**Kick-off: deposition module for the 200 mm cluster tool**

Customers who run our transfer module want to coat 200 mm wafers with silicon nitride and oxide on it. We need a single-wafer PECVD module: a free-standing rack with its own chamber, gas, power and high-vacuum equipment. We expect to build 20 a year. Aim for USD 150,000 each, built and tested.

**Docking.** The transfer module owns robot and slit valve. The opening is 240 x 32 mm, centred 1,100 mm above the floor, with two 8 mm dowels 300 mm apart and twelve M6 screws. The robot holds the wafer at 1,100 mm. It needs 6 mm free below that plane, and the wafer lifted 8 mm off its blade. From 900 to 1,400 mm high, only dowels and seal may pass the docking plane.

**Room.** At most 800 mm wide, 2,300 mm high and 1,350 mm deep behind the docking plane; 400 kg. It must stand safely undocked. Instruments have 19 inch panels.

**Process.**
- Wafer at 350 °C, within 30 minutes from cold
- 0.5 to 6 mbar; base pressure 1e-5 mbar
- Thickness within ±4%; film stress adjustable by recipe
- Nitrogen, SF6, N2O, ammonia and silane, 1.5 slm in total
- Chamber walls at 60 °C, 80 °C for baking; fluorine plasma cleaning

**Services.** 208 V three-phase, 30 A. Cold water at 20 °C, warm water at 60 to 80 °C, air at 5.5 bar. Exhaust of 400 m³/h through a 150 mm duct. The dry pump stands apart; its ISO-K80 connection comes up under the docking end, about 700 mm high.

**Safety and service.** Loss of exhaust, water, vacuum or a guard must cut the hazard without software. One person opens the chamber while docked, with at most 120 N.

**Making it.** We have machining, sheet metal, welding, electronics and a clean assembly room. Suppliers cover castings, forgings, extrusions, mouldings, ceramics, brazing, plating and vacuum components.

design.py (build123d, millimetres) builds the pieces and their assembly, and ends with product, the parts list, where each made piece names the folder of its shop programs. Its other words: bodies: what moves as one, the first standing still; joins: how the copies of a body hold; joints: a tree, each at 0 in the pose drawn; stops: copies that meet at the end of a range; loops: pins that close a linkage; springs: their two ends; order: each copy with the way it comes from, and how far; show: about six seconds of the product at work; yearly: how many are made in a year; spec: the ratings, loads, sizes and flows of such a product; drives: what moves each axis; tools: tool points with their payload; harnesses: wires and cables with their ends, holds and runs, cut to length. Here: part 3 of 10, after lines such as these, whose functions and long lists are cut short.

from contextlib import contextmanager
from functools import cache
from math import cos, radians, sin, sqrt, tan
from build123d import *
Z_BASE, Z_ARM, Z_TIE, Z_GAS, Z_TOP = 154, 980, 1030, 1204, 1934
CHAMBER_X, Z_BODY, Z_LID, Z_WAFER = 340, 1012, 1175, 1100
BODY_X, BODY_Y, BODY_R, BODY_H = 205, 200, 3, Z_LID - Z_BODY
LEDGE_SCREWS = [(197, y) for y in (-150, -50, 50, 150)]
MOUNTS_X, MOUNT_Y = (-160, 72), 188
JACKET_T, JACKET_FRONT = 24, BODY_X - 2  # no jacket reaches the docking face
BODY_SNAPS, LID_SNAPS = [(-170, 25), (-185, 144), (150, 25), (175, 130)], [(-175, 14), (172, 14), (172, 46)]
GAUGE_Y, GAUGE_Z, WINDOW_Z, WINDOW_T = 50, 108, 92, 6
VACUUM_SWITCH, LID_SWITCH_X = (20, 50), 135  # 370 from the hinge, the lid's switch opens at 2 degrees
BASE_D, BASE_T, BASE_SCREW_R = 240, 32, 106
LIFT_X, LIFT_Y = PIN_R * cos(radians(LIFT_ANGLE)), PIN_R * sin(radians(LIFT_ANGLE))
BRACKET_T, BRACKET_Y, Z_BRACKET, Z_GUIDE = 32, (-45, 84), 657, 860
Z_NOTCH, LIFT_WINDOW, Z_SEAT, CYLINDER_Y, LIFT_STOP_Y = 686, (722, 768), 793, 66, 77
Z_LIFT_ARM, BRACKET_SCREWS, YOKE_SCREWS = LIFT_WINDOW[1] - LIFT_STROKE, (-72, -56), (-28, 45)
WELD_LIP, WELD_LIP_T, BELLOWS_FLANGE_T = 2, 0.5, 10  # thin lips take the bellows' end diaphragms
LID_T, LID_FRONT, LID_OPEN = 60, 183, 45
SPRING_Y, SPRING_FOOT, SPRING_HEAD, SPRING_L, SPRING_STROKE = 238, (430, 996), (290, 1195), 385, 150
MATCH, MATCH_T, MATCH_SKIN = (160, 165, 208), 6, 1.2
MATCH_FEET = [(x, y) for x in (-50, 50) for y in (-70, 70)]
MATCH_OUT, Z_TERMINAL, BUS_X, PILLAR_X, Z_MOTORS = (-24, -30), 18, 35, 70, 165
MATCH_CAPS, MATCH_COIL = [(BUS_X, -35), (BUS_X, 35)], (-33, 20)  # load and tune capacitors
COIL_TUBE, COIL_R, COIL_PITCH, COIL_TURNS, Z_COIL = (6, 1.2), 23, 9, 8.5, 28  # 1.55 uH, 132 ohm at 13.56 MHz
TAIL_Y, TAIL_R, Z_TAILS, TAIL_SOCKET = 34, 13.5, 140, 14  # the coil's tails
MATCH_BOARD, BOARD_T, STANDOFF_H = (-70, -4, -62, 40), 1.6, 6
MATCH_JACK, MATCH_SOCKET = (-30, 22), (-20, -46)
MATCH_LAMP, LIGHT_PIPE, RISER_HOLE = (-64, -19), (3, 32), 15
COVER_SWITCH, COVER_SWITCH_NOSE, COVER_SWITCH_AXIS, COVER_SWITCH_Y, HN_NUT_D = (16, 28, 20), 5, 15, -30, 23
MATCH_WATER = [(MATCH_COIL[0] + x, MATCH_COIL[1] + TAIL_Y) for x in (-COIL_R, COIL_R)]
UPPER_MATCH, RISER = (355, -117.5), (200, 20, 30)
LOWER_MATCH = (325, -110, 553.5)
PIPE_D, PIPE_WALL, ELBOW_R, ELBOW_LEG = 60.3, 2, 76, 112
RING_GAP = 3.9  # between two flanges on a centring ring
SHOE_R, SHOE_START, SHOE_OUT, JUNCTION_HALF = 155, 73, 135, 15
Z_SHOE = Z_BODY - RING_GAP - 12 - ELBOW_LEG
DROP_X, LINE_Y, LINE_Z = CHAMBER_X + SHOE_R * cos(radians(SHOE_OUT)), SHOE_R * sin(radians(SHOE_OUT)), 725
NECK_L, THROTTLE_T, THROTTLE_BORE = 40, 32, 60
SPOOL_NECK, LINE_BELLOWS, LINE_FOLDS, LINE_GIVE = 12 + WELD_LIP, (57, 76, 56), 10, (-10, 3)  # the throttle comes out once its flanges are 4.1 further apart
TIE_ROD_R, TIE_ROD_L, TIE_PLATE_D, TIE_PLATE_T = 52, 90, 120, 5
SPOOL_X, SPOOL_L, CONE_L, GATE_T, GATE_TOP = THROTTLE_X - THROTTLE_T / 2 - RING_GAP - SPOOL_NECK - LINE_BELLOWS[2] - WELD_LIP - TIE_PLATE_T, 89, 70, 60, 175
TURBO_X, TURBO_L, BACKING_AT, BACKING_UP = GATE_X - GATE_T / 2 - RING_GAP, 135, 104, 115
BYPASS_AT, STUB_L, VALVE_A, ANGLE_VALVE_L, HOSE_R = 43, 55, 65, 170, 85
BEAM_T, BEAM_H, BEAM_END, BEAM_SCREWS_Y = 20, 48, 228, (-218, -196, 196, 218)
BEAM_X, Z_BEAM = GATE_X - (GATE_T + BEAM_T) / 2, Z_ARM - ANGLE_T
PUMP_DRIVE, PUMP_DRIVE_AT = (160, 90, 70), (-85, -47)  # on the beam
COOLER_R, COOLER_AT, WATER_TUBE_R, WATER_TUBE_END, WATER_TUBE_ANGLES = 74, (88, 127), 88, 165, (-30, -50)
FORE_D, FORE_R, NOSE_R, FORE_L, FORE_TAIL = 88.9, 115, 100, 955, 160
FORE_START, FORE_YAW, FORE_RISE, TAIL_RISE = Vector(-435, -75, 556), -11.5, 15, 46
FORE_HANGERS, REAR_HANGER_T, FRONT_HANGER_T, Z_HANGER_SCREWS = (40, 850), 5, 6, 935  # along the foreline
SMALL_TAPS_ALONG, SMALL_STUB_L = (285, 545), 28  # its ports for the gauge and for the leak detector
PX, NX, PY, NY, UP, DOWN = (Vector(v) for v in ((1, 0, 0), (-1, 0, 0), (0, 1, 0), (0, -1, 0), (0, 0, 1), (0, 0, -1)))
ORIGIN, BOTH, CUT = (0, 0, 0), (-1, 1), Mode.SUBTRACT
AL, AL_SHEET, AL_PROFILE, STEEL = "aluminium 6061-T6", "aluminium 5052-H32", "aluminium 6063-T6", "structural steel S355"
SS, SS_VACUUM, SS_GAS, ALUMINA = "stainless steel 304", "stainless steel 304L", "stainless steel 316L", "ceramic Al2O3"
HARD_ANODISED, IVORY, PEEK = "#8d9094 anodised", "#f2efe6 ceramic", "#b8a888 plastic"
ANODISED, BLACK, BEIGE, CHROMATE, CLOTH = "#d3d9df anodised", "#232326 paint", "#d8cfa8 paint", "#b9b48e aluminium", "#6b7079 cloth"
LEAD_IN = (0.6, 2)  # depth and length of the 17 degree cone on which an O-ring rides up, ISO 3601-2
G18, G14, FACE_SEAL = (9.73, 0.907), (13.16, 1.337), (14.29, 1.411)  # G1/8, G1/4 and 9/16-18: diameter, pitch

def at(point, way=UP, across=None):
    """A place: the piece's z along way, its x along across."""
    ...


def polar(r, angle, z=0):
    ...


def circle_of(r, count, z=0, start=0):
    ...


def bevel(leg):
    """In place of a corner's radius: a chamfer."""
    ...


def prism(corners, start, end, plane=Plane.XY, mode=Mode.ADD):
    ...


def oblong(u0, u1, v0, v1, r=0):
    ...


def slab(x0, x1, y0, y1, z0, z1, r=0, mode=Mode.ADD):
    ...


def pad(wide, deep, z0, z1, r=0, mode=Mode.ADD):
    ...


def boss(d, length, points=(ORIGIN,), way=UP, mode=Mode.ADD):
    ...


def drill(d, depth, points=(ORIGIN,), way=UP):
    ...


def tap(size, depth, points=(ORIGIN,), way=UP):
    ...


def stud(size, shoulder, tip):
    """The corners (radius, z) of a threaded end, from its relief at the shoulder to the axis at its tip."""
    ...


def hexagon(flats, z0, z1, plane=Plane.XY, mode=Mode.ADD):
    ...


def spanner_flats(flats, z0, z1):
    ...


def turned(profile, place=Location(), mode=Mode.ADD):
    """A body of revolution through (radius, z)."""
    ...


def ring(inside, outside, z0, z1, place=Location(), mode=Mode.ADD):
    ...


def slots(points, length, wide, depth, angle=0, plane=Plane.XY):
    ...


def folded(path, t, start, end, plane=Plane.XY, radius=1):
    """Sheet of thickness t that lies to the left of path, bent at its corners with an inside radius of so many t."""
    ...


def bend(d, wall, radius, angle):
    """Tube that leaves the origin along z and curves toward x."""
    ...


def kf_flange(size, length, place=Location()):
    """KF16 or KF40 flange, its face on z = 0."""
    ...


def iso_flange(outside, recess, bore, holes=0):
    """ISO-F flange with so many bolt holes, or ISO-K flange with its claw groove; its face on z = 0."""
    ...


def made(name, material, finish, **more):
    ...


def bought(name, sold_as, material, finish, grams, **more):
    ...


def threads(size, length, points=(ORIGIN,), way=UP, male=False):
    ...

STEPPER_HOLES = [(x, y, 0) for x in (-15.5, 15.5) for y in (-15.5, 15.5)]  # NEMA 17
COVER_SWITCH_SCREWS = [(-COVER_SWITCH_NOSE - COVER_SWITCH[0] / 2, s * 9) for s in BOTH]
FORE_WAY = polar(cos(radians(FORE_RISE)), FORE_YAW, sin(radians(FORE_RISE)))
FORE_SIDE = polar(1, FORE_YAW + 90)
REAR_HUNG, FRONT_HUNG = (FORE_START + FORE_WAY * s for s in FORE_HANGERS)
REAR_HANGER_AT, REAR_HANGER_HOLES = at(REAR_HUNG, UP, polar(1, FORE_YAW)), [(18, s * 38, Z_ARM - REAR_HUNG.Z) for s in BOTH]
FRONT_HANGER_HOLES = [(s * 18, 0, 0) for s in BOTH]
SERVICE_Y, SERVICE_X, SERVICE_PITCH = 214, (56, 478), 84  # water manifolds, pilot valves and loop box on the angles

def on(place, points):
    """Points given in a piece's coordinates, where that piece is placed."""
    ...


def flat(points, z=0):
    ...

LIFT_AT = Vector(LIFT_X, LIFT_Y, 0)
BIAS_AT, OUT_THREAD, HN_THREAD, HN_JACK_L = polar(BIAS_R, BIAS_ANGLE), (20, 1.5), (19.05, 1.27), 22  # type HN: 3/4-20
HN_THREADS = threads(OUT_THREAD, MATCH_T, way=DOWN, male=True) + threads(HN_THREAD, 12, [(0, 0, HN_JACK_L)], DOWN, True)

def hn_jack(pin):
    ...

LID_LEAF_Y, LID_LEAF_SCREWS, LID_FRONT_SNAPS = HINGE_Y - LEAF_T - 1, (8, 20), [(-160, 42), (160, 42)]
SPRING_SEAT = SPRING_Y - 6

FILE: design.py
@made("Chamber bar", AL, "aluminium")
def make_chamber_bar():
    """Lies along x from the chamber's axis, its bolts on y = 0 and its outer face toward +y."""
    half, outside = (Z_BODY - Z_ARM) / 2, SPRING_SEAT - MOUNT_Y
    with BuildPart() as bar:
        slab(-180, 100, -10, outside, -half, half)
        drill(9, 2 * half, [(x, 0, -half) for x in MOUNTS_X])
        tap(6, 14, [(SPRING_FOOT[0] - CHAMBER_X, outside, 0)], NY)
    return bar.part


# ======== Heater jackets: quilted silicone-glass cloth over a heating mat


def jacket(corners, studs, side=1, seams=(), holes=(), t=JACKET_T):
    """Lies on z = 0 and is t thick toward side."""
    with BuildPart() as quilt:
        prism(corners, 0, side * t)
        fillet(quilt.faces().sort_by(Axis.Z)[-1 if side > 0 else 0].edges(), 7)
        for x in seams:
            prism([(x - 5, side * (t + 1)), (x, side * (t - 2.5)), (x + 5, side * (t + 1))], -300, 300, Plane.XZ, CUT)
        drill(5.5, t, [(x, y, 0) for x, y in studs], UP * side)
        drill(14, 4, [(x, y, side * (t - 3)) for x, y in studs], UP * side)
        for x, y, d in holes:
            drill(d, t, [(x, y, 0)], UP * side)
    return quilt.part


BODY_QUILT = [(-BODY_X - JACKET_T, 1, 10), (108, 1, 10), (108, -26, 10), (JACKET_FRONT, -26, 10), (JACKET_FRONT, BODY_H - 2, 10), (-BODY_X - JACKET_T, BODY_H - 2, 10)]
LID_QUILT = oblong(-BODY_X - JACKET_T, JACKET_FRONT, 1, LID_T + 20, 10)
LID_STUD = [(SPRING_HEAD[0] - CHAMBER_X, SPRING_HEAD[1] - Z_LID, 20)]


def switch_notch(edge, floor):
    """The corners, from the rear forward, of the notch for the lid's switch or its magnet."""
    rear, front = (LID_SWITCH_X + s * 20 for s in BOTH)
    return [(rear, edge, 8), (rear, floor, 2), (front, floor, 2), (front, edge, 8)]


@bought("Near body jacket", "heater jacket pad 432 x 187, 208 V 150 W with thermostat", "silicone foam", CLOTH, 520)
def make_near_body_jacket():
    return jacket(BODY_QUILT, BODY_SNAPS, 1, (-115, 10, 130))


@bought("Far body jacket", "heater jacket pad 432 x 187 with window hole, 208 V 150 W with thermostat", "silicone foam", CLOTH, 500)
def make_far_body_jacket():
    return jacket([*BODY_QUILT[:-1], *switch_notch(BODY_H - 2, BODY_H - 18)[::-1], BODY_QUILT[-1]], BODY_SNAPS, -1, (-115, 130), [(0, WINDOW_Z, 68)])


@bought("Near lid jacket", "heater jacket pad 432 x 79, left, 208 V 70 W with thermostat", "silicone foam", CLOTH, 250)
def make_near_lid_jacket():
    return jacket(LID_QUILT, LID_SNAPS, 1, (-150, 60, 152), LID_STUD)


@bought("Far lid jacket", "heater jacket pad 432 x 79, right, 208 V 70 W with thermostat", "silicone foam", CLOTH, 250)
def make_far_lid_jacket():
    return jacket([LID_QUILT[0], *switch_notch(1, 18), *LID_QUILT[1:]], LID_SNAPS, -1, (-150, 60, 135), LID_STUD)


@bought("Front lid jacket", "heater jacket pad 398 x 56, 208 V 50 W with thermostat", "silicone foam", "#9aa0ab cloth", 170)
def make_front_lid_jacket():
    return jacket(oblong(1 - BODY_Y, BODY_Y - 1, 24, LID_T + 20, 10), LID_FRONT_SNAPS, 1, (-100, 0, 100), t=JACKET_FRONT - LID_FRONT)


@bought("Ledge jacket", "insulating jacket strip 398 x 16 with four eyelets", "silicone foam", "#9aa0ab cloth", 60)
def make_ledge_jacket():
    with BuildPart() as strip:
        prism([(LID_FRONT + 4, 0), (JACKET_FRONT, 0), (JACKET_FRONT, 8, 3), (BODY_X - 8, 22, 4), (LID_FRONT + 4, 22)], 1 - BODY_Y, BODY_Y - 1, Plane.XZ)
        drill(5.5, 4, [(x, y, 0) for x, y in LEDGE_SCREWS])
        slots([(x + 3, y) for x, y in LEDGE_SCREWS], 40, 20, 20, 90, Plane.XY.offset(4))
    return strip.part


# ======== Matching networks, 13.56 MHz
# Input jack, input rod through the detectors, input strap, bus. From the bus to the case: fixed and load capacitors, 245 to 1220 pF.
# From the bus to the electrode: tune capacitor, tune strap, coil, output strap. That matches loads of 2 to 24 ohm, down to -105 ohm reactive.

MATCH_X, MATCH_Y, MATCH_L = MATCH[0] / 2, MATCH[1] / 2 - MATCH_SKIN, MATCH[2]
MATCH_BACK = MATCH_T - MATCH_X
END_Z, EDGE_SCREWS, BLOCK_SCREWS = (MATCH_T / 2, MATCH_L - MATCH_T / 2), (-35, 35), [(14, 0, 0), (56, 0, 0)]
CAP_BLOCK_T, BUS_T, CAPACITOR_L, SOCKET_BACK = 20, 2, 90, 14
Z_CAPACITOR = MATCH_T + CAP_BLOCK_T + BUS_T
Z_CAP_TOP, CAP_TERMINAL, Z_INPUT_ROD, Z_EARTH = Z_CAPACITOR + CAPACITOR_L, -17, 147, 134
BUS_SCREWS, BOARD_SCREWS = [(BUS_X, s * 66) for s in BOTH], [(x, y) for x in (-64, -10) for y in (-56, 26)]
LOAD_TERMINAL, TUNE_TERMINAL = (Vector(x + CAP_TERMINAL, y, Z_CAP_TOP) for x, y in MATCH_CAPS)
JACK_THREAD, N_THREAD, JACK_L = (16, 1.5), (15.88, 1.058), 18  # type N: 5/8-24
MATCH_SWITCH, OUTPUT_SWITCH = at((MATCH_X - MATCH_SKIN, COVER_SWITCH_Y, 0)), at(Vector(MATCH_OUT) + NX * (HN_NUT_D / 2), DOWN)  # on the cover and on the output plug's nut


def match_end():
    front = MATCH_X - MATCH_SKIN
    prism([(MATCH_BACK, -MATCH_Y), (front, -MATCH_Y, 2), (front, MATCH_Y, 2), (MATCH_BACK, MATCH_Y)], 0, MATCH_T)
    tap(5, MATCH_T, flat(MATCH_FEET))
    tap(3, 9, [(MATCH_BACK, y, MATCH_T / 2) for y in EDGE_SCREWS], PX)
    for s in BOTH:
        tap(3, 9, [(x, s * MATCH_Y, MATCH_T / 2) for x in EDGE_SCREWS], NY * s)


@made("Match output end", AL, "aluminium", threads=threads(4, MATCH_T, [(PILLAR_X, 0, 0)]))
def make_match_output_end():
    with BuildPart() as plate:
        match_end()
        tap(OUT_THREAD, MATCH_T, flat([MATCH_OUT]))
        tap(4, MATCH_T, BLOCK_SCREWS + flat([MATCH_COIL, (BUS_X, 0), (PILLAR_X, 0)]))
        tap(3, MATCH_T, on(OUTPUT_SWITCH, flat(COVER_SWITCH_SCREWS)))
    return plate.part


@made("Match input end", AL, "aluminium")
def make_match_input_end():
    with BuildPart() as plate:
        match_end()
        tap(JACK_THREAD, MATCH_T, flat([MATCH_JACK, MATCH_SOCKET]))
        drill(RISER_HOLE, MATCH_T, flat(MATCH_WATER))
        drill(LIGHT_PIPE[0], MATCH_T, flat([MATCH_LAMP]))
    return plate.part


MATCH_BASE_SCREWS = [(-MATCH_X, y, z) for z in (*END_Z, Z_MOTORS - MATCH_T / 2) for y in EDGE_SCREWS]


@made("Match base", AL, "polished aluminium")
def make_match_base():
    with BuildPart() as plate:
        pad(2 * MATCH_Y, MATCH_L, 0, MATCH_T)
        drill(3.4, MATCH_T, [(y, z - MATCH_L / 2, 0) for _, y, z in MATCH_BASE_SCREWS])
        tap(4, MATCH_T, [(LOAD_TERMINAL.Y, Z_EARTH - MATCH_L / 2, 0)])
    return plate.part


def match_cover():
    side = MATCH[1] / 2
    rows = [12 - side + 8 * k for k in range(2)] + [90 - side + 7.5 * k for k in range(5)]
    with BuildPart() as cover:
        folded([(-MATCH_X, -side), (MATCH_X, -side), (MATCH_X, side), (-MATCH_X, side)], MATCH_SKIN, 0, MATCH_L)
        drill(3, MATCH_SKIN, [(MATCH_X, y, MATCH_L / 2 + 6 * k) for y in rows for k in range(-14, 15)], NX)
        drill(3.4, MATCH[1], [(x, -side, z) for x in EDGE_SCREWS for z in END_Z], PY)
    return cover.part


@made("Match cover", AL_SHEET, "polished aluminium")
def make_match_cover():
    return match_cover()


@made("Lower match cover", AL_SHEET, "#a8a48c paint")
def make_lower_match_cover():
    return match_cover()


@made("Capacitor block", "PEI", "#b9822e plastic")
def make_capacitor_block():
    with BuildPart() as block:
        slab(BUS_X - 29, BUS_X + 29, -73, 73, 0, CAP_BLOCK_T, 3)
        drill(4.5, CAP_BLOCK_T, BLOCK_SCREWS)
        drill(10, 10, [(x, y, CAP_BLOCK_T) for x, y, _ in BLOCK_SCREWS], DOWN)
        drill(12, CAP_BLOCK_T, flat(MATCH_CAPS))  # room for the capacitors' screws
        drill(22, CAP_BLOCK_T, [(BUS_X, 0, 0)])  # fixed capacitor
        tap(4, 13, flat(BUS_SCREWS, CAP_BLOCK_T), DOWN)
    return block.part


@made("Capacitor bus", "copper", "silver")
def make_capacitor_bus():
    with BuildPart() as bus:
        slab(BUS_X - 12, BUS_X + 12, -73, 73, 0, BUS_T, 3)
        drill(6.6, BUS_T, flat(MATCH_CAPS))
        drill(4.5, BUS_T, flat(BUS_SCREWS + [(BUS_X, 0)]))
    return bus.part


@bought("Fixed capacitor", "ceramic doorknob capacitor 220 pF 5 kV, 20 x 20, M4 stud and socket", "ceramic and brass", "#a8402c plastic", 24, threads=threads(4, 5, way=DOWN, male=True) + threads(4, 7, [(0, 0, CAP_BLOCK_T)], DOWN))
def make_fixed_capacitor():
    with BuildPart() as capacitor:
        boss(4, 5, way=DOWN)
        boss(10, CAP_BLOCK_T)
        turned([(0, 3), (10, 3, 2), (10, CAP_BLOCK_T - 3, 2), (0, CAP_BLOCK_T - 3)])
        tap(4, 7, [(0, 0, CAP_BLOCK_T)], DOWN)
    return capacitor.part


@made("Input strap", "copper", "silver")
def make_input_strap():
    """Its foot lies on z = 0."""
    (x, y), high = MATCH_JACK, Z_INPUT_ROD - Z_CAPACITOR - BUS_T
    with BuildPart() as strap:
        folded([(-8, high), (0, high), (0, 0), (BUS_X + 7, 0)], BUS_T, -6, 6, Plane.XZ)
        prism([(-8, -6), (-8, 6), (x + 6, 6, 3), (x + 6, y + 6, 5), (x - 6, y + 6, 5), (x - 6, -6, 10)], high, high + BUS_T)
        drill(4.5, BUS_T, [(BUS_X, 0, 0)])
        drill(4.1, BUS_T, [(x, y, high)])
    return strap.part


@made("Input rod", "copper", "silver")
def make_input_rod():
    top = MATCH_L - MATCH_T - 1 - Z_INPUT_ROD
    with BuildPart() as rod:
        turned([(0, -3), (2, -3, bevel(0.5)), (2, 0), (3, 0), (3, top, bevel(0.5)), (0, top)])
        drill(3.1, 6, [(0, 0, top)], DOWN)  # cup for the jack's pin
    return rod.part


@made("Earth strap", "copper", "silver")
def make_earth_strap():
    """About its screw on the load capacitor."""
    wall, high = MATCH_BACK - LOAD_TERMINAL.X, Z_EARTH - Z_CAP_TOP
    with BuildPart() as strap:
        folded([(wall, high + 7), (wall, 0), (7, 0)], BUS_T, -12, 12, Plane.XZ)
        drill(4.5, BUS_T)
        drill(4.5, BUS_T, [(wall, 0, high)], PX)
    return strap.part


TUNE_LINK = Vector(*MATCH_WATER[1], Z_CAP_TOP) - TUNE_TERMINAL


@made("Tune strap", "copper", "silver")
def make_tune_strap():
    with BuildPart() as strap:
        slab(-7, TUNE_LINK.length + 7, -7, 7, 0, BUS_T, 6)
        drill(4.5, BUS_T)
        drill(COIL_TUBE[0] + 0.1, BUS_T, [PX * TUNE_LINK.length])
    return strap.part


@made("Output strap", "copper", "silver")
def make_output_strap():
    """About the output terminal; the coil's lowest turn lies in the saddle of its arm."""
    x, y, z = MATCH_COIL[0] - MATCH_OUT[0] - BUS_T / 2, MATCH_COIL[1] - COIL_R - MATCH_OUT[1], Z_COIL + COIL_PITCH / 4 - Z_TERMINAL
    with BuildPart() as strap:
        folded([(x, z), (x, 0), (7, 0)], BUS_T, -7, 7, Plane.XZ)
        prism([(7, z), (7, z - 6.5), (y + 5.5, z - 6.5, 3), (y + 5.5, z)], x, x + BUS_T, Plane.YZ)
        drill(COIL_TUBE[0] + 0.15, BUS_T, [(x, y, z)], PX)
        drill(4.5, BUS_T)
    return strap.part


CAPACITOR = "variable vacuum capacitor 25 to 1000 pF 3 kV, 48 x 90, 10 turns"


@bought("Vacuum capacitor", CAPACITOR, "copper and ceramic", "silver", 480, threads=threads(6, 9) + threads(4, 8, [(CAP_TERMINAL, 0, CAPACITOR_L)], DOWN))
def make_vacuum_capacitor():
    with BuildPart() as capacitor:
        turned([(0, 0), (24, 0), (24, 26), (21.5, 26), (21.5, 56), (24, 56), (24, CAPACITOR_L), (0, CAPACITOR_L)])
        tap(6, 9)
        tap(4, 8, [(CAP_TERMINAL, 0, CAPACITOR_L)], DOWN)
        drill(6.1, 30, [(0, 0, CAPACITOR_L)], DOWN)
    return capacitor.part


@bought("Capacitor shaft", CAPACITOR, SS, "stainless", 10)
def make_capacitor_shaft():
    with BuildPart() as shaft:
        boss(5.98, 47.5, [(0, 0, CAPACITOR_L + 18)], DOWN)
        slab(2.5, 4, -3, 3, CAPACITOR_L + 6, CAPACITOR_L + 18, mode=CUT)
    return shaft.part


COUPLING_SCREWS = [(10, 0, 7), (10, 0, 31)]


@bought("Insulating coupling", "insulating Oldham coupling 20 x 37, PEEK, bores 6 and 5, 0.5 mm offset, 1 N m, 10 kV", "PEEK", PEEK, 13, threads=threads(4, 7, COUPLING_SCREWS, NX))
def make_insulating_coupling():
    with BuildPart() as coupling:
        turned([(0, 0), (10, 0, bevel(0.5)), (10, 37, bevel(0.5)), (0, 37)])
        for z in (15, 23):
            ring(18, 20, z, z + 0.5, mode=CUT)  # between the hubs and the sliding disc
        drill(6, 14)
        drill(5, 12, [(0, 0, 37)], DOWN)
        tap(4, 10, COUPLING_SCREWS, NX)
    return coupling.part

@made("Motor shelf", AL, "aluminium")
def make_motor_shelf():
    front, notch = PILLAR_X + 6, MATCH_WATER[0][1] - 12
    with BuildPart() as plate:
        prism([(MATCH_BACK, -62), (front, -62, 6), (front, 62, 6), (6, 62, 3), (6, notch, 8), (MATCH_BACK, notch)], 0, MATCH_T)
        drill(22.5, MATCH_T, flat(MATCH_CAPS + [MATCH_JACK]))
        drill(3.4, MATCH_T, [(x + u, y + v, 0) for x, y in MATCH_CAPS for u, v, _ in STEPPER_HOLES])
        drill(4.5, MATCH_T, [(PILLAR_X, 0, 0)])
        tap(3, MATCH_T, flat(BOARD_SCREWS) + on(MATCH_SWITCH, flat(COVER_SWITCH_SCREWS)))
        tap(3, 9, [(MATCH_BACK, y, MATCH_T / 2) for y in EDGE_SCREWS], PX)
    return plate.part


PILLAR_L = Z_MOTORS - 2 * MATCH_T


@made("Shelf pillar", AL, "aluminium", threads=threads(4, MATCH_T, way=DOWN, male=True))
def make_shelf_pillar():
    with BuildPart() as pillar:
        hexagon(8, 0, PILLAR_L)
        turned([(0, 0), *stud(4, 0, -MATCH_T)])
        tap(4, 12, [(0, 0, PILLAR_L)], DOWN)
    return pillar.part


SENSOR_EYE, SENSOR_PINS = 9, [(s * 7.5, 0, 0) for s in BOTH]


@made("Match board", "FR4", "green plastic")
def make_match_board():
    """Phase and magnitude detectors round the input rod, a controller, and the bridges of both steppers."""
    with BuildPart() as board:
        slab(*MATCH_BOARD, 0, BOARD_T, 2)
        drill(3.2, BOARD_T, flat(BOARD_SCREWS))
        drill(SENSOR_EYE, BOARD_T, flat([MATCH_JACK]))
        drill(1, BOARD_T, [Vector(*MATCH_JACK) + p for p in SENSOR_PINS])
    return board.part


@bought("Current transformer", "RF current transformer, toroid 18 x 9 x 7, 20 turns, two pins", "ferrite NiZn", "#c9a23a plastic", 6)
def make_current_transformer():
    with BuildPart() as toroid:
        turned(oblong(SENSOR_EYE / 2, 9, 0, 7, 1))
        boss(0.9, 3, SENSOR_PINS, DOWN)
    return toroid.part


@bought("Light pipe", "press-in light pipe 3 x 32 with crush ribs", "PC", "clear", 0.3)
def make_light_pipe():
    r, length = LIGHT_PIPE[0] / 2, LIGHT_PIPE[1]
    with BuildPart() as pipe:
        turned([(0, -length), (r - 0.1, -length), (r - 0.1, -MATCH_T - 1), (r + 0.01, -MATCH_T), (r + 0.01, 0), (r + 0.5, 0), (r + 0.5, 1, 0.6), (0, 1)])
    return pipe.part


@bought("Board standoff", "brass board pillar M3 x 6 with stud", "brass", "brass", 1.4, threads=threads(3, 6, way=DOWN, male=True) + threads(3, 4.5, [(0, 0, STANDOFF_H)], DOWN))
def make_board_standoff():
    with BuildPart() as standoff:
        hexagon(5.5, 0, STANDOFF_H)
        boss(3, 6, way=DOWN)
        tap(3, 4.5, [(0, 0, STANDOFF_H)], DOWN)
    return standoff.part


FORMER_L, FORMER_FOOT, FORMER_SEAT, TAIL_SEAL = 106, 26, 10, (6, 1.5)


@made("Coil former", "PTFE", "white plastic")
def make_coil_former():
    r = COIL_R - COIL_TUBE[0] / 2 + 0.03
    with BuildPart() as former:
        turned([(0, 0), (14, 0), (14, FORMER_FOOT), (r, FORMER_FOOT, bevel(1)), (r, FORMER_L, bevel(1)), (0, FORMER_L)])
        drill(4.5, FORMER_SEAT)
        drill(16, FORMER_L - FORMER_SEAT, [(0, 0, FORMER_L)], DOWN)
    return former.part


@made("Match coil", "copper", "silver")
def make_match_coil():
    (d, wall), (deep, long), top = COIL_TUBE, LEAD_IN, Z_TAILS - Z_COIL
    with BuildPart() as coil:
        with BuildLine() as way:
            turns = Helix(COIL_PITCH, COIL_PITCH * COIL_TURNS, COIL_R, mode=Mode.PRIVATE).rotate(Axis.Z, 180)
            add(turns)
            for side, end in zip(BOTH, (0, 1)):
                start = turns @ end
                run = Spline(start, start + PY * d, tangents=((turns % end) * side, PY))
                run = Line(run @ 1, start + PY * (TAIL_Y - TAIL_R))
                run = TangentArc(run @ 1, start + (0, TAIL_Y, TAIL_R), tangent=PY)
                Line(run @ 1, (side * COIL_R, TAIL_Y, top))
        with BuildSketch(Plane((-COIL_R, TAIL_Y, top))):
            Circle(d / 2)
            Circle(d / 2 - wall, mode=CUT)
        sweep(path=way.wire())
        for side in BOTH:  # lead-ins for the risers' O-rings
            turned([(d / 2 - deep, top), (d / 2 + deep, top - 2 * long), (d / 2 + deep, top)], Pos(side * COIL_R, TAIL_Y), CUT)
    return coil.part


RISER_L = MATCH_L - Z_TAILS + TAIL_SOCKET


@made("Water riser", "PEEK", PEEK)
def make_water_riser():
    """Leads the water from the earthed case to a tail of the live coil; its end is the sealing face of a G1/8 port."""
    shoulder, neck = RISER_L - MATCH_T - 0.2, RISER_HOLE / 2 - 0.05  # the fitting's seal meets the neck before the plate is pinched
    with BuildPart() as riser:
        turned([(0, 0), (9, 0, bevel(1)), (9, shoulder), (neck, shoulder), (neck, RISER_L), (0, RISER_L)])
        drill(5, RISER_L)
        drill(COIL_TUBE[0] + 0.1, TAIL_SOCKET + 1)
        ring(COIL_TUBE[0], 8.3, 4, 6, mode=CUT)  # O-ring
        tap(G18, 10, [(0, 0, RISER_L)], DOWN)
        spanner_flats(16, shoulder - 10, shoulder)
    return riser.part


@bought("RF jack", "N jack, 50 ohm, bulkhead M16 x 1.5", "brass", "chrome", 30, threads=threads(JACK_THREAD, MATCH_T, way=DOWN, male=True) + threads(N_THREAD, 10, [(0, 0, JACK_L)], DOWN, True))
def make_rf_jack():
    with BuildPart() as jack:
        boss(JACK_THREAD[0], MATCH_T, way=DOWN)
        boss(3, MATCH_T + 6, way=DOWN)
        hexagon(20, 0, 4)
        boss(N_THREAD[0], JACK_L)
        drill(8.1, 9, [(0, 0, JACK_L)], DOWN)
    return jack.part


def coupling_nut():
    boss(20.5, 15, [(0, 0, -10)])
    drill(N_THREAD[0], 10, way=DOWN)


@bought("RF plug", "N plug, 50 ohm, straight, crimped", "brass", "chrome", 38, threads=threads(N_THREAD, 10, way=DOWN))
def make_rf_plug():
    with BuildPart() as plug:
        coupling_nut()
        boss(13, 22)
    return plug.part


@bought("RF elbow plug", "N plug, 50 ohm, right angle, crimped", "brass", "chrome", 58, threads=threads(N_THREAD, 10, way=DOWN))
def make_rf_elbow_plug():
    with BuildPart() as plug:
        coupling_nut()
        pad(15, 15, 5, 21, 2)
        boss(13, 25, [(0, 0, 13)], PX)
    return plug.part


CABLE_BRACKET, BRACKET_TIES, HOSE_TIE = (86, -70, 2), (33, 70), (45, -45)  # from its screw: reach and thickness, ties on the flange, tie on top


@made("Cable bracket", SS, "stainless")
def make_cable_bracket():
    x, y, t = CABLE_BRACKET
    with BuildPart() as bracket:
        prism([(-9, 9, 3), (9, 9, 3), (9, -20, 3), (x, -20, 3), (x, y + 10), (-9, y + 10, 12)], 0, t)
        folded([(y + t, -26), (y + t, 0), (y + 10, 0)], t, 17, x, Plane.YZ)
        drill(5.5, t)
        slots([(HOSE_TIE[0], HOSE_TIE[1] + s * 5) for s in BOTH], 10, 4, t)
        slots([(u + s * 5, -14) for u in BRACKET_TIES for s in BOTH], 10, 4, t, 90, Plane.XZ.offset(-y - t))
    return bracket.part


@bought("Control socket", "M12 panel socket, 8 pins, bulkhead M16 x 1.5", "brass", "chrome", 18, threads=threads(JACK_THREAD, MATCH_T, way=DOWN, male=True))
def make_control_socket():
    with BuildPart() as socket:
        boss(JACK_THREAD[0], MATCH_T, way=DOWN)
        hexagon(19, 0, 4)
        boss(14, 14)
        boss(13, SOCKET_BACK, way=DOWN)  # insert with the solder cups
    return socket.part


@bought("Socket nut", "panel nut M16 x 1.5", "brass", "chrome", 2.8, threads=threads(JACK_THREAD, 3))
def make_socket_nut():
    with BuildPart() as nut:
        hexagon(19, 0, 3)
        drill(JACK_THREAD[0], 3)
    return nut.part


@bought("RF output jack", "HN jack, 5 kV, bulkhead M20 x 1.5, post tapped M4", "brass", "chrome", 60, threads=HN_THREADS + threads(4, 10, [DOWN * Z_TERMINAL]))
def make_rf_output_jack():
    with BuildPart() as jack:
        hn_jack(8)
        tap(4, 10, [DOWN * Z_TERMINAL])
    return jack.part


@made("Match riser", AL, "aluminium")
def make_match_riser():
    long, wide, high = RISER
    with BuildPart() as riser:
        pad(long, wide, 0, high)
        drill(5.5, high, [(s * x, 0, 0) for s in BOTH for x in (MATCH_FEET[-1][0], long / 2 - 10)])
        drill(10, high - 11, [(s * MATCH_FEET[-1][0], 0, 0) for s in BOTH])
    return riser.part


YOKE_T = 3


@made("Match yoke", SS, "stainless")
def make_match_yoke():
    """Hangs below z = 0, about the chamber's axis."""
    x, y, z = LOWER_MATCH[0] - CHAMBER_X, LOWER_MATCH[1] - YOKE_T, LOWER_MATCH[2] + MATCH_FEET[-1][1] - Z_BRACKET
    far = y + MATCH_L + 2 * YOKE_T
    with BuildPart() as yoke:
        folded([(far, z - 9), (far, 0), (y, 0), (y, z - 9)], YOKE_T, x - 62, LIFT_X + BRACKET_T / 2, Plane.YZ)
        drill(6.6, YOKE_T, [(LIFT_X, v, 0) for v in YOKE_SCREWS], DOWN)
        drill(14, YOKE_T, [LIFT_AT, (LIFT_X, LIFT_STOP_Y, 0)], DOWN)
        drill(5.5, far - y, [(x + s * MATCH_FEET[-1][0], y, z) for s in BOTH], PY)
    return yoke.part


# ======== Pump line

PIPE_BORE, BOW_ANGLES = PIPE_D - 2 * PIPE_WALL, [angle - JUNCTION_HALF - SHOE_START for angle in (SHOE_OUT, 360 - SHOE_OUT)]


@made("Port flange", SS_VACUUM, "stainless")
def make_port_flange():  # ISO-K63
    with BuildPart() as flange:
        iso_flange(95, 70, PIPE_BORE)
    return flange.part


@bought("Wall claw", "ISO-K claw clamp single, 63-100, for M8", "aluminium", "aluminium", 17)
def make_wall_claw():
    with BuildPart() as claw:
        prism([(-14, 13.9), (-11.8, 13.9), (-11.8, 16.2), (-6.7, 16.2), (-6.7, 0), (8, 0), (8, 23), (-14, 23)], -10, 10, Plane.XZ)
        drill(8.6, 23)
    return claw.part


@bought("Pipe elbow", "butt-weld elbow 60.3 x 2, 90 degrees, radius 76, one tangent 36, polished", SS_VACUUM, "chrome", 420)
def make_pipe_elbow():
    with BuildPart() as elbow:
        bend(PIPE_D, PIPE_WALL, ELBOW_R, 90)
        ring(PIPE_BORE, PIPE_D, ELBOW_R - ELBOW_LEG, 0)
    return elbow.part


@made("Short manifold bow", SS_VACUUM, "chrome")
def make_short_manifold_bow():
    with BuildPart() as bow:
        bend(PIPE_D, PIPE_WALL, SHOE_R, BOW_ANGLES[0])
    return bow.part


@made("Long manifold bow", SS_VACUUM, "chrome")
def make_long_manifold_bow():
    with BuildPart() as bow:
        bend(PIPE_D, PIPE_WALL, SHOE_R, BOW_ANGLES[1])
    return bow.part


@made("Manifold junction", SS_VACUUM, "stainless")
def make_manifold_junction():
    low, slope = LINE_Z + ELBOW_LEG - Z_SHOE, tan(radians(JUNCTION_HALF))
    with BuildPart() as block:
        prism([(x, s * (SHOE_R + x) * slope) for x, s in ((-37, -1), (30, -1), (30, 1), (-37, 1))], low, 33)
        drill(BASE_D + 4, 100, [(-SHOE_R, 0, low)])  # clears the shroud
        drill(53, 20 - low, [(0, 0, low)])
        for s in BOTH:
            drill(52, 32, [polar(SHOE_R, s * JUNCTION_HALF) - PX * SHOE_R], polar(1, s * (JUNCTION_HALF - 90)))
    return block.part


@made("Neck flange", SS_VACUUM, "stainless")
def make_neck_flange():  # ISO-F63
    with BuildPart() as flange:
        iso_flange(130, 70, PIPE_BORE, 4)
        ring(PIPE_BORE, PIPE_D, 12, NECK_L)
    return flange.part


THROTTLE_TOP, THROTTLE_PLATE_T = 70, 6


@made("Throttle body", AL, "aluminium")
def make_throttle_body():  # ISO-F63 both sides
    half = THROTTLE_T / 2
    with BuildPart() as body:
        prism(oblong(-50, 50, -50, THROTTLE_TOP, 4), -half, half, Plane.YZ)
        drill(THROTTLE_BORE, THROTTLE_T, [(-half, 0, 0)], PX)
        drill(70, 4.5, [(-half, 0, 0), (half - 4.5, 0, 0)], PX)
        tap(8, THROTTLE_T, on(at((-half, 0, 0), PX), circle_of(55, 4, start=45)), PX)
        drill(12, THROTTLE_TOP + 42, [(0, 0, THROTTLE_TOP)], DOWN)
        drill(18, 14, [(0, 0, THROTTLE_TOP)], DOWN)
        slab(-2, 14.5, -2, 14.5, THROTTLE_TOP - 7, THROTTLE_TOP, 2.5, CUT)  # its walls stop the hub's set screw: the stepper finds its zero there
        tap(5, 14, [(0, s * 32, THROTTLE_TOP) for s in BOTH], DOWN)
    return body.part


@bought("Throttle bush", "plain bush 8 x 12 x 10, PEEK, dry running, bore to tolerance D11 once pressed in", "PEEK", PEEK, 1)
def make_throttle_bush():
    """Pressing it in closes its bore by its oversize, and leaves the play."""
    play, oversize = 0.08, 0.06
    with BuildPart() as bush:
        ring(8 + play + oversize, 12 + oversize, 0, 10)
    return bush.part


@made("Throttle shaft", SS_GAS, "stainless")
def make_throttle_shaft():
    """Its tip and the shoulder of its flat both pass the O-ring, so each has a lead-in."""
    (deep, long), r, tip, shoulder = LEAD_IN, 4, -41, THROTTLE_BORE / 2
    with BuildPart() as shaft:
        waist = [(r, shoulder - long), (r - deep, shoulder), (r, shoulder + long)]
        turned([(0, tip), (r - deep, tip), (r, tip + long), *waist, (r, 56.2), (8, 56.2), (8, 71), (2.5, 71), (2.5, 59), (0, 59)])
        slab(-1, 5, -5, 5, -shoulder, shoulder, mode=CUT)
        tap(3, 4, [(-1, 0, s * 15) for s in BOTH], NX)
        tap(4, 8, [(8, 0, 66)], NX)
    return shaft.part


@made("Throttle disc", SS_GAS, "stainless")
def make_throttle_disc():
    with BuildPart() as disc:
        boss(THROTTLE_BORE - 0.6, 2)
        drill(3.4, 2, [(0, s * 15, 0) for s in BOTH])
    return disc.part


@bought("Spring washer", "spring lock washer M3, DIN 7980, square section, 3.1 x 5.6 x 1", SS, "stainless", 0.1)
def make_spring_washer():
    with BuildPart() as washer:
        ring(3.1, 5.6, 0, 1)
    return washer.part


@made("Throttle plate", AL, "aluminium")
def make_throttle_plate():
    with BuildPart() as plate:
        pad(44, 80, 0, THROTTLE_PLATE_T, 3)
        drill(22.5, THROTTLE_PLATE_T)
        drill(3.4, THROTTLE_PLATE_T, STEPPER_HOLES)
        drill(6.5, 2, STEPPER_HOLES)
        drill(5.5, THROTTLE_PLATE_T, [(0, s * 32, 0) for s in BOTH])
    return plate.part


TIE_RODS, LINE_LIP = circle_of(TIE_ROD_R, 2), (LINE_BELLOWS[1] - 2 * WELD_LIP_T, LINE_BELLOWS[1])


@made("Bellows neck", SS_VACUUM, "stainless")
def make_bellows_neck():  # ISO-F63
    with BuildPart() as flange:
        iso_flange(130, 70, PIPE_BORE, 4)
        ring(*LINE_LIP, 12, SPOOL_NECK)
        tap(6, 12, TIE_RODS)
    return flange.part


@made("Line bellows", SS_GAS, "stainless")
def make_line_bellows():  # hydroformed
    with BuildPart() as bellows:
        ring(LINE_BELLOWS[0], LINE_BELLOWS[1], 0, LINE_BELLOWS[2])
    return bellows.part


@made("Tie plate", SS_VACUUM, "stainless")
def make_tie_plate():
    """The inner nuts of its two rods bear the atmosphere's 350 N on the bellows; the outer ones draw it short to free the throttle."""
    with BuildPart() as plate:
        ring(PIPE_BORE, TIE_PLATE_D, 0, TIE_PLATE_T)
        ring(*LINE_LIP, -WELD_LIP, 0)
        drill(6.6, TIE_PLATE_T, TIE_RODS)
    return plate.part


@bought("Tie rod", f"threaded stud DIN 976 M6 x {TIE_ROD_L}, stainless", SS, "stainless", 16, threads=threads(6, TIE_ROD_L, male=True))
def make_tie_rod():
    with BuildPart() as rod:
        boss(6, TIE_ROD_L)
    return rod.part


@made("Spool tube", SS_VACUUM, "stainless")
def make_spool_tube():
    with BuildPart() as tube:
        ring(PIPE_BORE, PIPE_D, 0, SPOOL_L)
        drill(44.5, PIPE_D, [(0, 0, BYPASS_AT)], PY)
    return tube.part


@made("KF16 stub", SS_VACUUM, "stainless")
def make_kf16_stub():
    with BuildPart() as stub:
        kf_flange(16, SMALL_STUB_L)
    return stub.part


@bought("KF16 blank", "blank flange KF16, stainless", SS, "stainless", 22)
def make_kf16_blank():
    with BuildPart() as blank:
        kf_flange(16, 5)
        boss(18, 2.5, [(0, 0, 2.5)])
    return blank.part


@made("KF40 stub", SS_VACUUM, "stainless")
def make_kf40_stub():
    with BuildPart() as stub:
        kf_flange(40, STUB_L)
    return stub.part


@bought("Reducer", "butt-weld conical reducer 104 to 60.3 x 2", SS_VACUUM, "stainless", 290)
def make_reducer():
    with BuildPart() as cone:
        turned([(PIPE_BORE / 2, 0), (PIPE_D / 2, 0), (52, CONE_L), (50, CONE_L)])
    return cone.part


@made("Gate flange", SS_VACUUM, "stainless")
def make_gate_flange():  # ISO-F100
    with BuildPart() as flange:
        iso_flange(165, 102, 98, 8)
    return flange.part


GATE, GATE_STROKE = "vacuum gate valve ISO-F100, aluminium, air cylinder at the side, end switches 24 V, four mounting holes M8", 110
GATE_BOLTS = {s: on(at((s * GATE_T / 2, 0, 0), PX * s), circle_of(72.5, 8, start=22.5)) for s in BOTH}
GATE_LUGS, GATE_AIR = [(-GATE_T / 2, y, z) for y in (-70, 60) for z in (140, 162)], [(GATE_T / 2, 108, z) for z in (20, 42)]
GATE_SOCKET = (GATE_T / 2 + 12, -68, 120)  # M12, 4 pins


@bought("Gate valve body", GATE, "aluminium", "aluminium", 5200, threads=threads(8, 20, GATE_BOLTS[1], NX) + threads(8, 20, GATE_BOLTS[-1] + GATE_LUGS, PX))
def make_gate_valve_body():
    half = GATE_T / 2
    with BuildPart() as body:
        prism([(-83, -83, 60), (83, -83, 60), (83, 10), (128, 10, 3), (128, 100, 8), (100, GATE_TOP, 8), (-83, GATE_TOP, 4)], -half, half, Plane.YZ)
        prism(oblong(-56, 56, -56, GATE_STROKE + 54.2, 40), -7.2, 7.2, Plane.YZ, CUT)
        drill(98, GATE_T, [(-half, 0, 0)], PX)
        drill(102, 4.5, [(-half, 0, 0), (half - 4.5, 0, 0)], PX)
        for s in BOTH:
            drill(8, 20, GATE_BOLTS[s], NX * s)
        drill(8, 20, GATE_LUGS, PX)
        boss(12, 12, [GATE_SOCKET], NX)
        drill(4, 8, GATE_AIR, NX)
        drill(10, 3, [(-17, 128, 75)], NY)  # position indicator
        slab(-half, half, 127, 129, 30, 31.5, mode=CUT)
        for s in BOTH:  # the screws of the cylinder's seat, each in a notch
            slab(s * (half - 12), s * half, 116, 129, 10, 17, mode=CUT)
            boss(8.5, 5, [(s * (half - 6), 122, 17)], DOWN)
    return body.part


@bought("Gate valve cylinder", GATE, "aluminium", "black anodised", 600)
def make_gate_valve_cylinder():
    with BuildPart() as cylinder:
        slab(-18, 28, 84, 127, -48, 10, 4)
    return cylinder.part


@bought("Gate valve gate", GATE, "aluminium", "aluminium", 400)
def make_gate_valve_gate():
    with BuildPart() as gate:
        boss(108, 14, [(-7, 0, 0)], PX)
    return gate.part


BEAM_LUGS = [(LINE_Y + y, LINE_Z + z - Z_BEAM) for _, y, z in GATE_LUGS]
PUMP_DRIVE_SCREWS = [(s * (PUMP_DRIVE[0] / 2 + 7), 25) for s in BOTH]
PUMP_DRIVE_PORTS = {"mains": (-55, -20), "jacket": (-15, -25), "motor": (20, -20), "signal": (60, 0)}


@made("Pump beam", AL, "aluminium")
def make_pump_beam():
    """Hangs below z = 0 from both angles and carries the gate valve: a rotor crash of 1 kN m puts 2.4 kN on each end."""
    (near, low), (far, _) = BEAM_LUGS[0], BEAM_LUGS[-1]
    with BuildPart() as beam:
        prism([(-BEAM_END, 0), (BEAM_END, 0), (BEAM_END, -BEAM_H), (far + 10, -BEAM_H, 6), (far + 10, low - 10, 6), (near - 10, low - 10, 6), (near - 10, -BEAM_H, 12), (-BEAM_END, -BEAM_H)], -BEAM_T / 2, BEAM_T / 2, Plane.YZ)
        drill(9, BEAM_H, [(0, y, 0) for y in BEAM_SCREWS_Y], DOWN)
        drill(10, BEAM_T, [(-BEAM_T / 2, y, z) for y, z in BEAM_LUGS], PX)  # wide, so that the line is bolted up free of strain
        tap(5, 12, [(BEAM_T / 2, PUMP_DRIVE_AT[0] + y, PUMP_DRIVE_AT[1] + z) for y, z in PUMP_DRIVE_SCREWS], NX)
    return beam.part


@bought("Pump controller", "turbopump controller, 208 V 460 W, drive 48 V 300 W, outlet for a casing heater, RS-485, with fan", "aluminium", "#2b2d33 paint", 1400)
def make_pump_controller():
    long, high, deep = PUMP_DRIVE
    mains, jacket, motor, signal = flat(PUMP_DRIVE_PORTS.values(), deep)
    with BuildPart() as case:
        pad(long, high, 0, deep, 3)
        pad(long + 28, high, 0, 3, 3)
        drill(5.5, 3, flat(PUMP_DRIVE_SCREWS))
        drill(56, 3, [(0, -high / 2, deep / 2)], PY)  # fan
        slab(mains[0] - 13, mains[0] + 13, mains[1] - 9, mains[1] + 9, deep - 2, deep, mode=CUT)  # inlet IEC 60320 C14
        boss(12, 12, [jacket, motor])  # M12 power, coded apart
        slab(signal[0] - 6.5, signal[0] + 6.5, -20, 20, deep, deep + 5)  # D-sub 15
    return case.part


TURBO = "turbomolecular pump ISO-F100, 260 l/s, backing KF40, water cooled, 48 V 300 W"
WATER_TUBE_AT, WATER_TUBE_BEND = COOLER_AT[0] + 8, 10


@bought("Turbopump", TURBO, "aluminium", "#3a3534 paint", 7300)
def make_turbopump():
    start, end = COOLER_AT
    with BuildPart() as pump:
        iso_flange(165, 102, 98, 8)
        turned([(49, 12), (62, 12), (62, TURBO_L, 4), (0, TURBO_L), (0, 14), (18, 14), (18, 30), (49, 30)])
        turned([(61, start), (COOLER_R, start), (COOLER_R, end, 4), (61, end)])  # the water jacket round motor and bearing
        kf_flange(40, BACKING_UP - 50, at((0, BACKING_UP, BACKING_AT), NY))
        slab(-39, -15, -47, -27, TURBO_L - 6, TURBO_L + 14, 2)  # cable socket
        boss(7, 3, circle_of(52, 6, TURBO_L, 30))  # the screws of the motor's cover
        for a in range(0, 360, 180):
            boss(5.5, 3, [polar(COOLER_R - 1, a, WATER_TUBE_AT)], polar(1, a))  # and of the water jacket
        for a in WATER_TUBE_ANGLES:
            drill(8, 8, [polar(COOLER_R - 6, 90 + a, WATER_TUBE_AT)], polar(1, 90 + a))
    return pump.part


@bought("Pump water tube", TURBO, "copper", "copper", 45)
def make_pump_water_tube():
    """Rises from the water jacket and runs back to a push-in union for 10 mm hose."""
    with BuildPart() as tube:
        with BuildLine(Plane.YZ):
            FilletPolyline((COOLER_R - 6, WATER_TUBE_AT), (WATER_TUBE_R, WATER_TUBE_AT), (WATER_TUBE_R, WATER_TUBE_END), radius=WATER_TUBE_BEND)
        with BuildSketch(Plane(origin=(0, COOLER_R - 6, WATER_TUBE_AT), z_dir=PY)):
            Circle(4)
            Circle(3, mode=CUT)
        sweep()
        turned([(3.5, -30), (6, -30, 1), (6, -20), (8, -20, 1), (8, -8, 1), (7, -8), (7, 0), (3.5, 0)], Pos(0, WATER_TUBE_R, WATER_TUBE_END))
    return tube.part


PUMP_JACKET, JACKET_SEAM = "hinged heater jacket 124 x 69 for a turbopump, 208 V 110 W with thermostat", 195


def pump_jacket_half(side):
    """Warms the rotor's casing only."""
    with BuildPart() as shell:
        turned([(61.5, 19), (82, 19, 4), (82, COOLER_AT[0], 2), (61.5, COOLER_AT[0])])
        slab(-24, 24, 0, 90, BACKING_AT - 24, TURBO_L, mode=CUT)
        split(bisect_by=Plane(origin=ORIGIN, z_dir=polar(1, JACKET_SEAM + side * 90)))
    return shell.part


@bought("Pump jacket", PUMP_JACKET, "silicone foam", "#2c2c2e plastic", 165)
def make_pump_jacket():
    return pump_jacket_half(1)


@bought("Pump jacket flap", PUMP_JACKET, "silicone foam", "#2c2c2e plastic", 150)
def make_pump_jacket_flap():
    return pump_jacket_half(-1)


@bought("Jacket buckle", PUMP_JACKET, SS, "stainless", 6)
def make_jacket_buckle():
    with BuildPart() as buckle:
        ring(164, 170, 24, 34)
        prism([(p.X, p.Y) for p in (Vector(), polar(90, JACKET_SEAM - 11), polar(90, JACKET_SEAM + 11))], 0, TURBO_L, mode=Mode.INTERSECT)
    return buckle.part


@bought("Jacket band", "stainless band clamp 164 x 19", SS, "stainless", 55, flexible=True)
def make_jacket_band():
    with BuildPart() as band:
        ring(163.6, 165, 0, 19)
    return band.part


@bought("Angle valve", "vacuum angle valve KF40, air to open, spring to shut", "aluminium", "aluminium", 630, threads=threads(5, 5, [(0, 0, ANGLE_VALVE_L)], DOWN))
def make_angle_valve():
    with BuildPart() as valve:
        kf_flange(40, 32)
        kf_flange(40, VALVE_A - 10, at((VALVE_A, 0, VALVE_A), NX))
        pad(60, 60, 30, ANGLE_VALVE_L, 10)
        drill(39, VALVE_A + 22)
        drill(38, VALVE_A, [(VALVE_A, 0, VALVE_A)], NX)
        drill(5, 5, [(0, 0, ANGLE_VALVE_L)], DOWN)
    return valve.part


FORE_UP = FORE_WAY.cross(FORE_SIDE)
FORE_AT = at(FORE_START, FORE_WAY, FORE_SIDE)
BRANCHES = [Vector(SPOOL_X - BYPASS_AT, LINE_Y, LINE_Z + 14 + STUB_L), Vector(TURBO_X - BACKING_AT, LINE_Y, LINE_Z + BACKING_UP)]  # faces of the bypass and backing ports
TAPS_ALONG = [(p.X - FORE_START.X) / FORE_WAY.X for p in BRANCHES]
TAPS = [FORE_START + FORE_WAY * s + UP * (30 + STUB_L) for s in TAPS_ALONG]  # faces of the foreline's stubs
SMALL_TAPS = [FORE_START + FORE_WAY * s + FORE_UP * (FORE_D / 2 - 4 + SMALL_STUB_L) for s in SMALL_TAPS_ALONG]


def vacuum_hose(k):
    """From the foreline's stub up and over to the angle valve."""
    reach, rise = BRANCHES[k].Y - VALVE_A - RING_GAP - TAPS[k].Y, BRANCHES[k].Z + VALVE_A - TAPS[k].Z
    with BuildPart() as hose:
        bend(44.5, 0.3, HOSE_R, 90)  # corrugations
        for end, length in ((at((0, 0, HOSE_R - rise)), rise - HOSE_R), (at((reach, 0, HOSE_R), NX), reach - HOSE_R)):
            ring(43.9, 44.5, 9, length, end)
            kf_flange(40, 10, end)
    return hose.part


@bought("Bypass hose", "flexible stainless vacuum hose KF40 x 270", SS_GAS, "stainless", 170, flexible=True)
def make_bypass_hose():
    return vacuum_hose(0)


@bought("Backing hose", "flexible stainless vacuum hose KF40 x 330", SS_GAS, "stainless", 190, flexible=True)
def make_backing_hose():
    return vacuum_hose(1)


@made("Foreline tube", SS_VACUUM, "stainless")
def make_foreline_tube():
    with BuildPart() as tube:
        ring(FORE_D - 2 * PIPE_WALL, FORE_D, 0, FORE_L)
        drill(44.5, FORE_D, [(0, 0, s) for s in TAPS_ALONG], Vector(0, FORE_UP.Z, FORE_WAY.Z))
        drill(20.25, FORE_D, [(0, 0, s) for s in SMALL_TAPS_ALONG], PY)
    return tube.part


@made("Foreline tail", SS_VACUUM, "stainless")
def make_foreline_tail():
    with BuildPart() as tube:
        ring(FORE_D - 2 * PIPE_WALL, FORE_D, 0, FORE_TAIL)
    return tube.part


@bought("Foreline elbow", "butt-weld elbow 88.9 x 2, 90 degrees, radius 115", SS_VACUUM, "stainless", 780)
def make_foreline_elbow():
    with BuildPart() as elbow:
        bend(FORE_D, PIPE_WALL, FORE_R, 90)
    return elbow.part


@bought("Foreline bend", "butt-weld return bend 88.9 x 2, radius 100, cut to 105 degrees", SS_VACUUM, "stainless", 790)
def make_foreline_bend():
    with BuildPart() as elbow:
        bend(FORE_D, PIPE_WALL, NOSE_R, 90 + FORE_RISE)
    return elbow.part


@made("Foreline flange", SS_VACUUM, "stainless")
def make_foreline_flange():  # ISO-K80
    with BuildPart() as flange:
        iso_flange(110, 83, 80)
    return flange.part


@bought("Foreline blank", "blank flange ISO-K80, aluminium", "aluminium", "#c4c8c8 aluminium", 240)
def make_foreline_blank():
    with BuildPart() as blank:
        iso_flange(110, 83, 80)
        boss(81, 7.5, [(0, 0, 4.5)])
    return blank.part


DOUBLE_CLAW, CLAW_R = "ISO-K double claw clamp, 63-100, M8, zinc-plated steel", 62


def claw_jaw(side):
    """About its bolt and the middle of the joint; its hook lies in the flange's groove."""
    back = RING_GAP / 2 + 12
    hook = [(-14, back - 2), (-10.5, back - 2), (-10.5, back + 0.3), (-6.5, back + 0.3), (-6.5, 1), (7, 1), (7, 22, 2), (-14, 22, 3)]
    prism([(u, side * v, *r) for u, v, *r in hook], -8, 8, Plane.XZ)


@bought("Claw jaw", DOUBLE_CLAW, "mild steel S235", "zinc steel", 28)
def make_claw_jaw():
    with BuildPart() as jaw:
        claw_jaw(-1)
        drill(8.1, 22, way=DOWN)
    return jaw.part


@bought("Claw bolt jaw", DOUBLE_CLAW, "mild steel S235", "zinc steel", 52)
def make_claw_bolt_jaw():
    with BuildPart() as jaw:
        claw_jaw(1)
        boss(8, 45, [(0, 0, 22)], DOWN)
        hexagon(13, 22, 27.3)
    return jaw.part


FORE_CROWN = FORE_D / 2 / cos(radians(FORE_RISE))  # plumb over the foreline's axis


@made("Rear pipe hanger", SS, "stainless")
def make_rear_pipe_hanger():
    """Stands across the foreline on a saddle, about its axis."""
    high, t, r = Z_ARM - REAR_HUNG.Z, REAR_HANGER_T, FORE_D / 2
    half = [(28, FORE_CROWN - 7), (50, high - 30)]
    with BuildPart() as hanger:
        folded([(32, high), (-t, high), (-t, high - 30)], t, -50, 50, Plane.XZ)
        prism(half + [(-u, v) for u, v in half[::-1]], -t, 0, Plane.YZ)
        drill(FORE_D, t, [(0, 0, FORE_CROWN - r)], NX)
        tap(5, t, REAR_HANGER_HOLES, DOWN)
    return hanger.part


@made("Front pipe hanger", SS, "stainless")
def make_front_pipe_hanger():
    """Stands along the foreline's crown, about the middle of its screws."""
    low, slope = FRONT_HUNG.Z + FORE_CROWN - Z_HANGER_SCREWS, FORE_WAY.Z / FORE_WAY.X
    with BuildPart() as hanger:
        prism([(-35, low - 35 * slope), (35, low + 35 * slope), (35, 20, 6), (-35, 20, 6)], -FRONT_HANGER_T, 0, Plane.XZ)
        drill(6.6, FRONT_HANGER_T, FRONT_HANGER_HOLES, PY)
    return hanger.part


# ======== Water and air

WATER_PORTS = [(x, -20, 25) for x in (-33, -11, 11, 33)]
WATER_FEEDS = [(x, -32, 10) for x, _, _ in WATER_PORTS]
SERVICE_HOLES = [(s * SERVICE_PITCH / 2, 0, 0) for s in BOTH]
FLOW_SWITCH_L, AIR_MOUTH = 48, (17, 0, 11)
ISLAND_SOCKET, ISLAND_SUPPLY = (-42, -20, 37), {s: (s * 50, -18, 16) for s in BOTH}
ISLAND_POWER = (-20, 26, 12)  # M12, 4 pins


@made("Water manifold", "brass C360", "brass")
def make_water_manifold():
    """Four separate passages, each from the side to the top: supply and return of the warm loop and of the cold one."""
    with BuildPart() as block:
        slab(-50, 50, WATER_FEEDS[0][1], 8, 0, 25)
        drill(5.5, 25, SERVICE_HOLES)
        tap(G18, 9, WATER_PORTS, DOWN)
        drill(6, 15, WATER_PORTS, DOWN)
        tap(G18, 9, WATER_FEEDS, PY)
        drill(7, 17, WATER_FEEDS, PY)
    return block.part


COUPLING_L, COUPLING_NECK, COUPLING_PITCH, COUPLING_SLOPE, COUPLING_CLIP = 60, 14, 26, 60, (10, 20)


@bought("Water coupling", "self-sealing quick coupling DN6, plug and socket with push-in for 10 mm hose, brass", "brass", "brass", 75)
def make_water_coupling():
    half = COUPLING_L / 2
    with BuildPart() as coupling:
        boss(COUPLING_NECK, COUPLING_L, [(0, 0, -half)])
        turned(oblong(6, 9, 6, 19, bevel(1)))  # release sleeve
        for s in BOTH:
            hexagon(15, s * (half - 9), s * (half - 2))
        drill(6, COUPLING_L, [(0, 0, -half)])
    return coupling.part
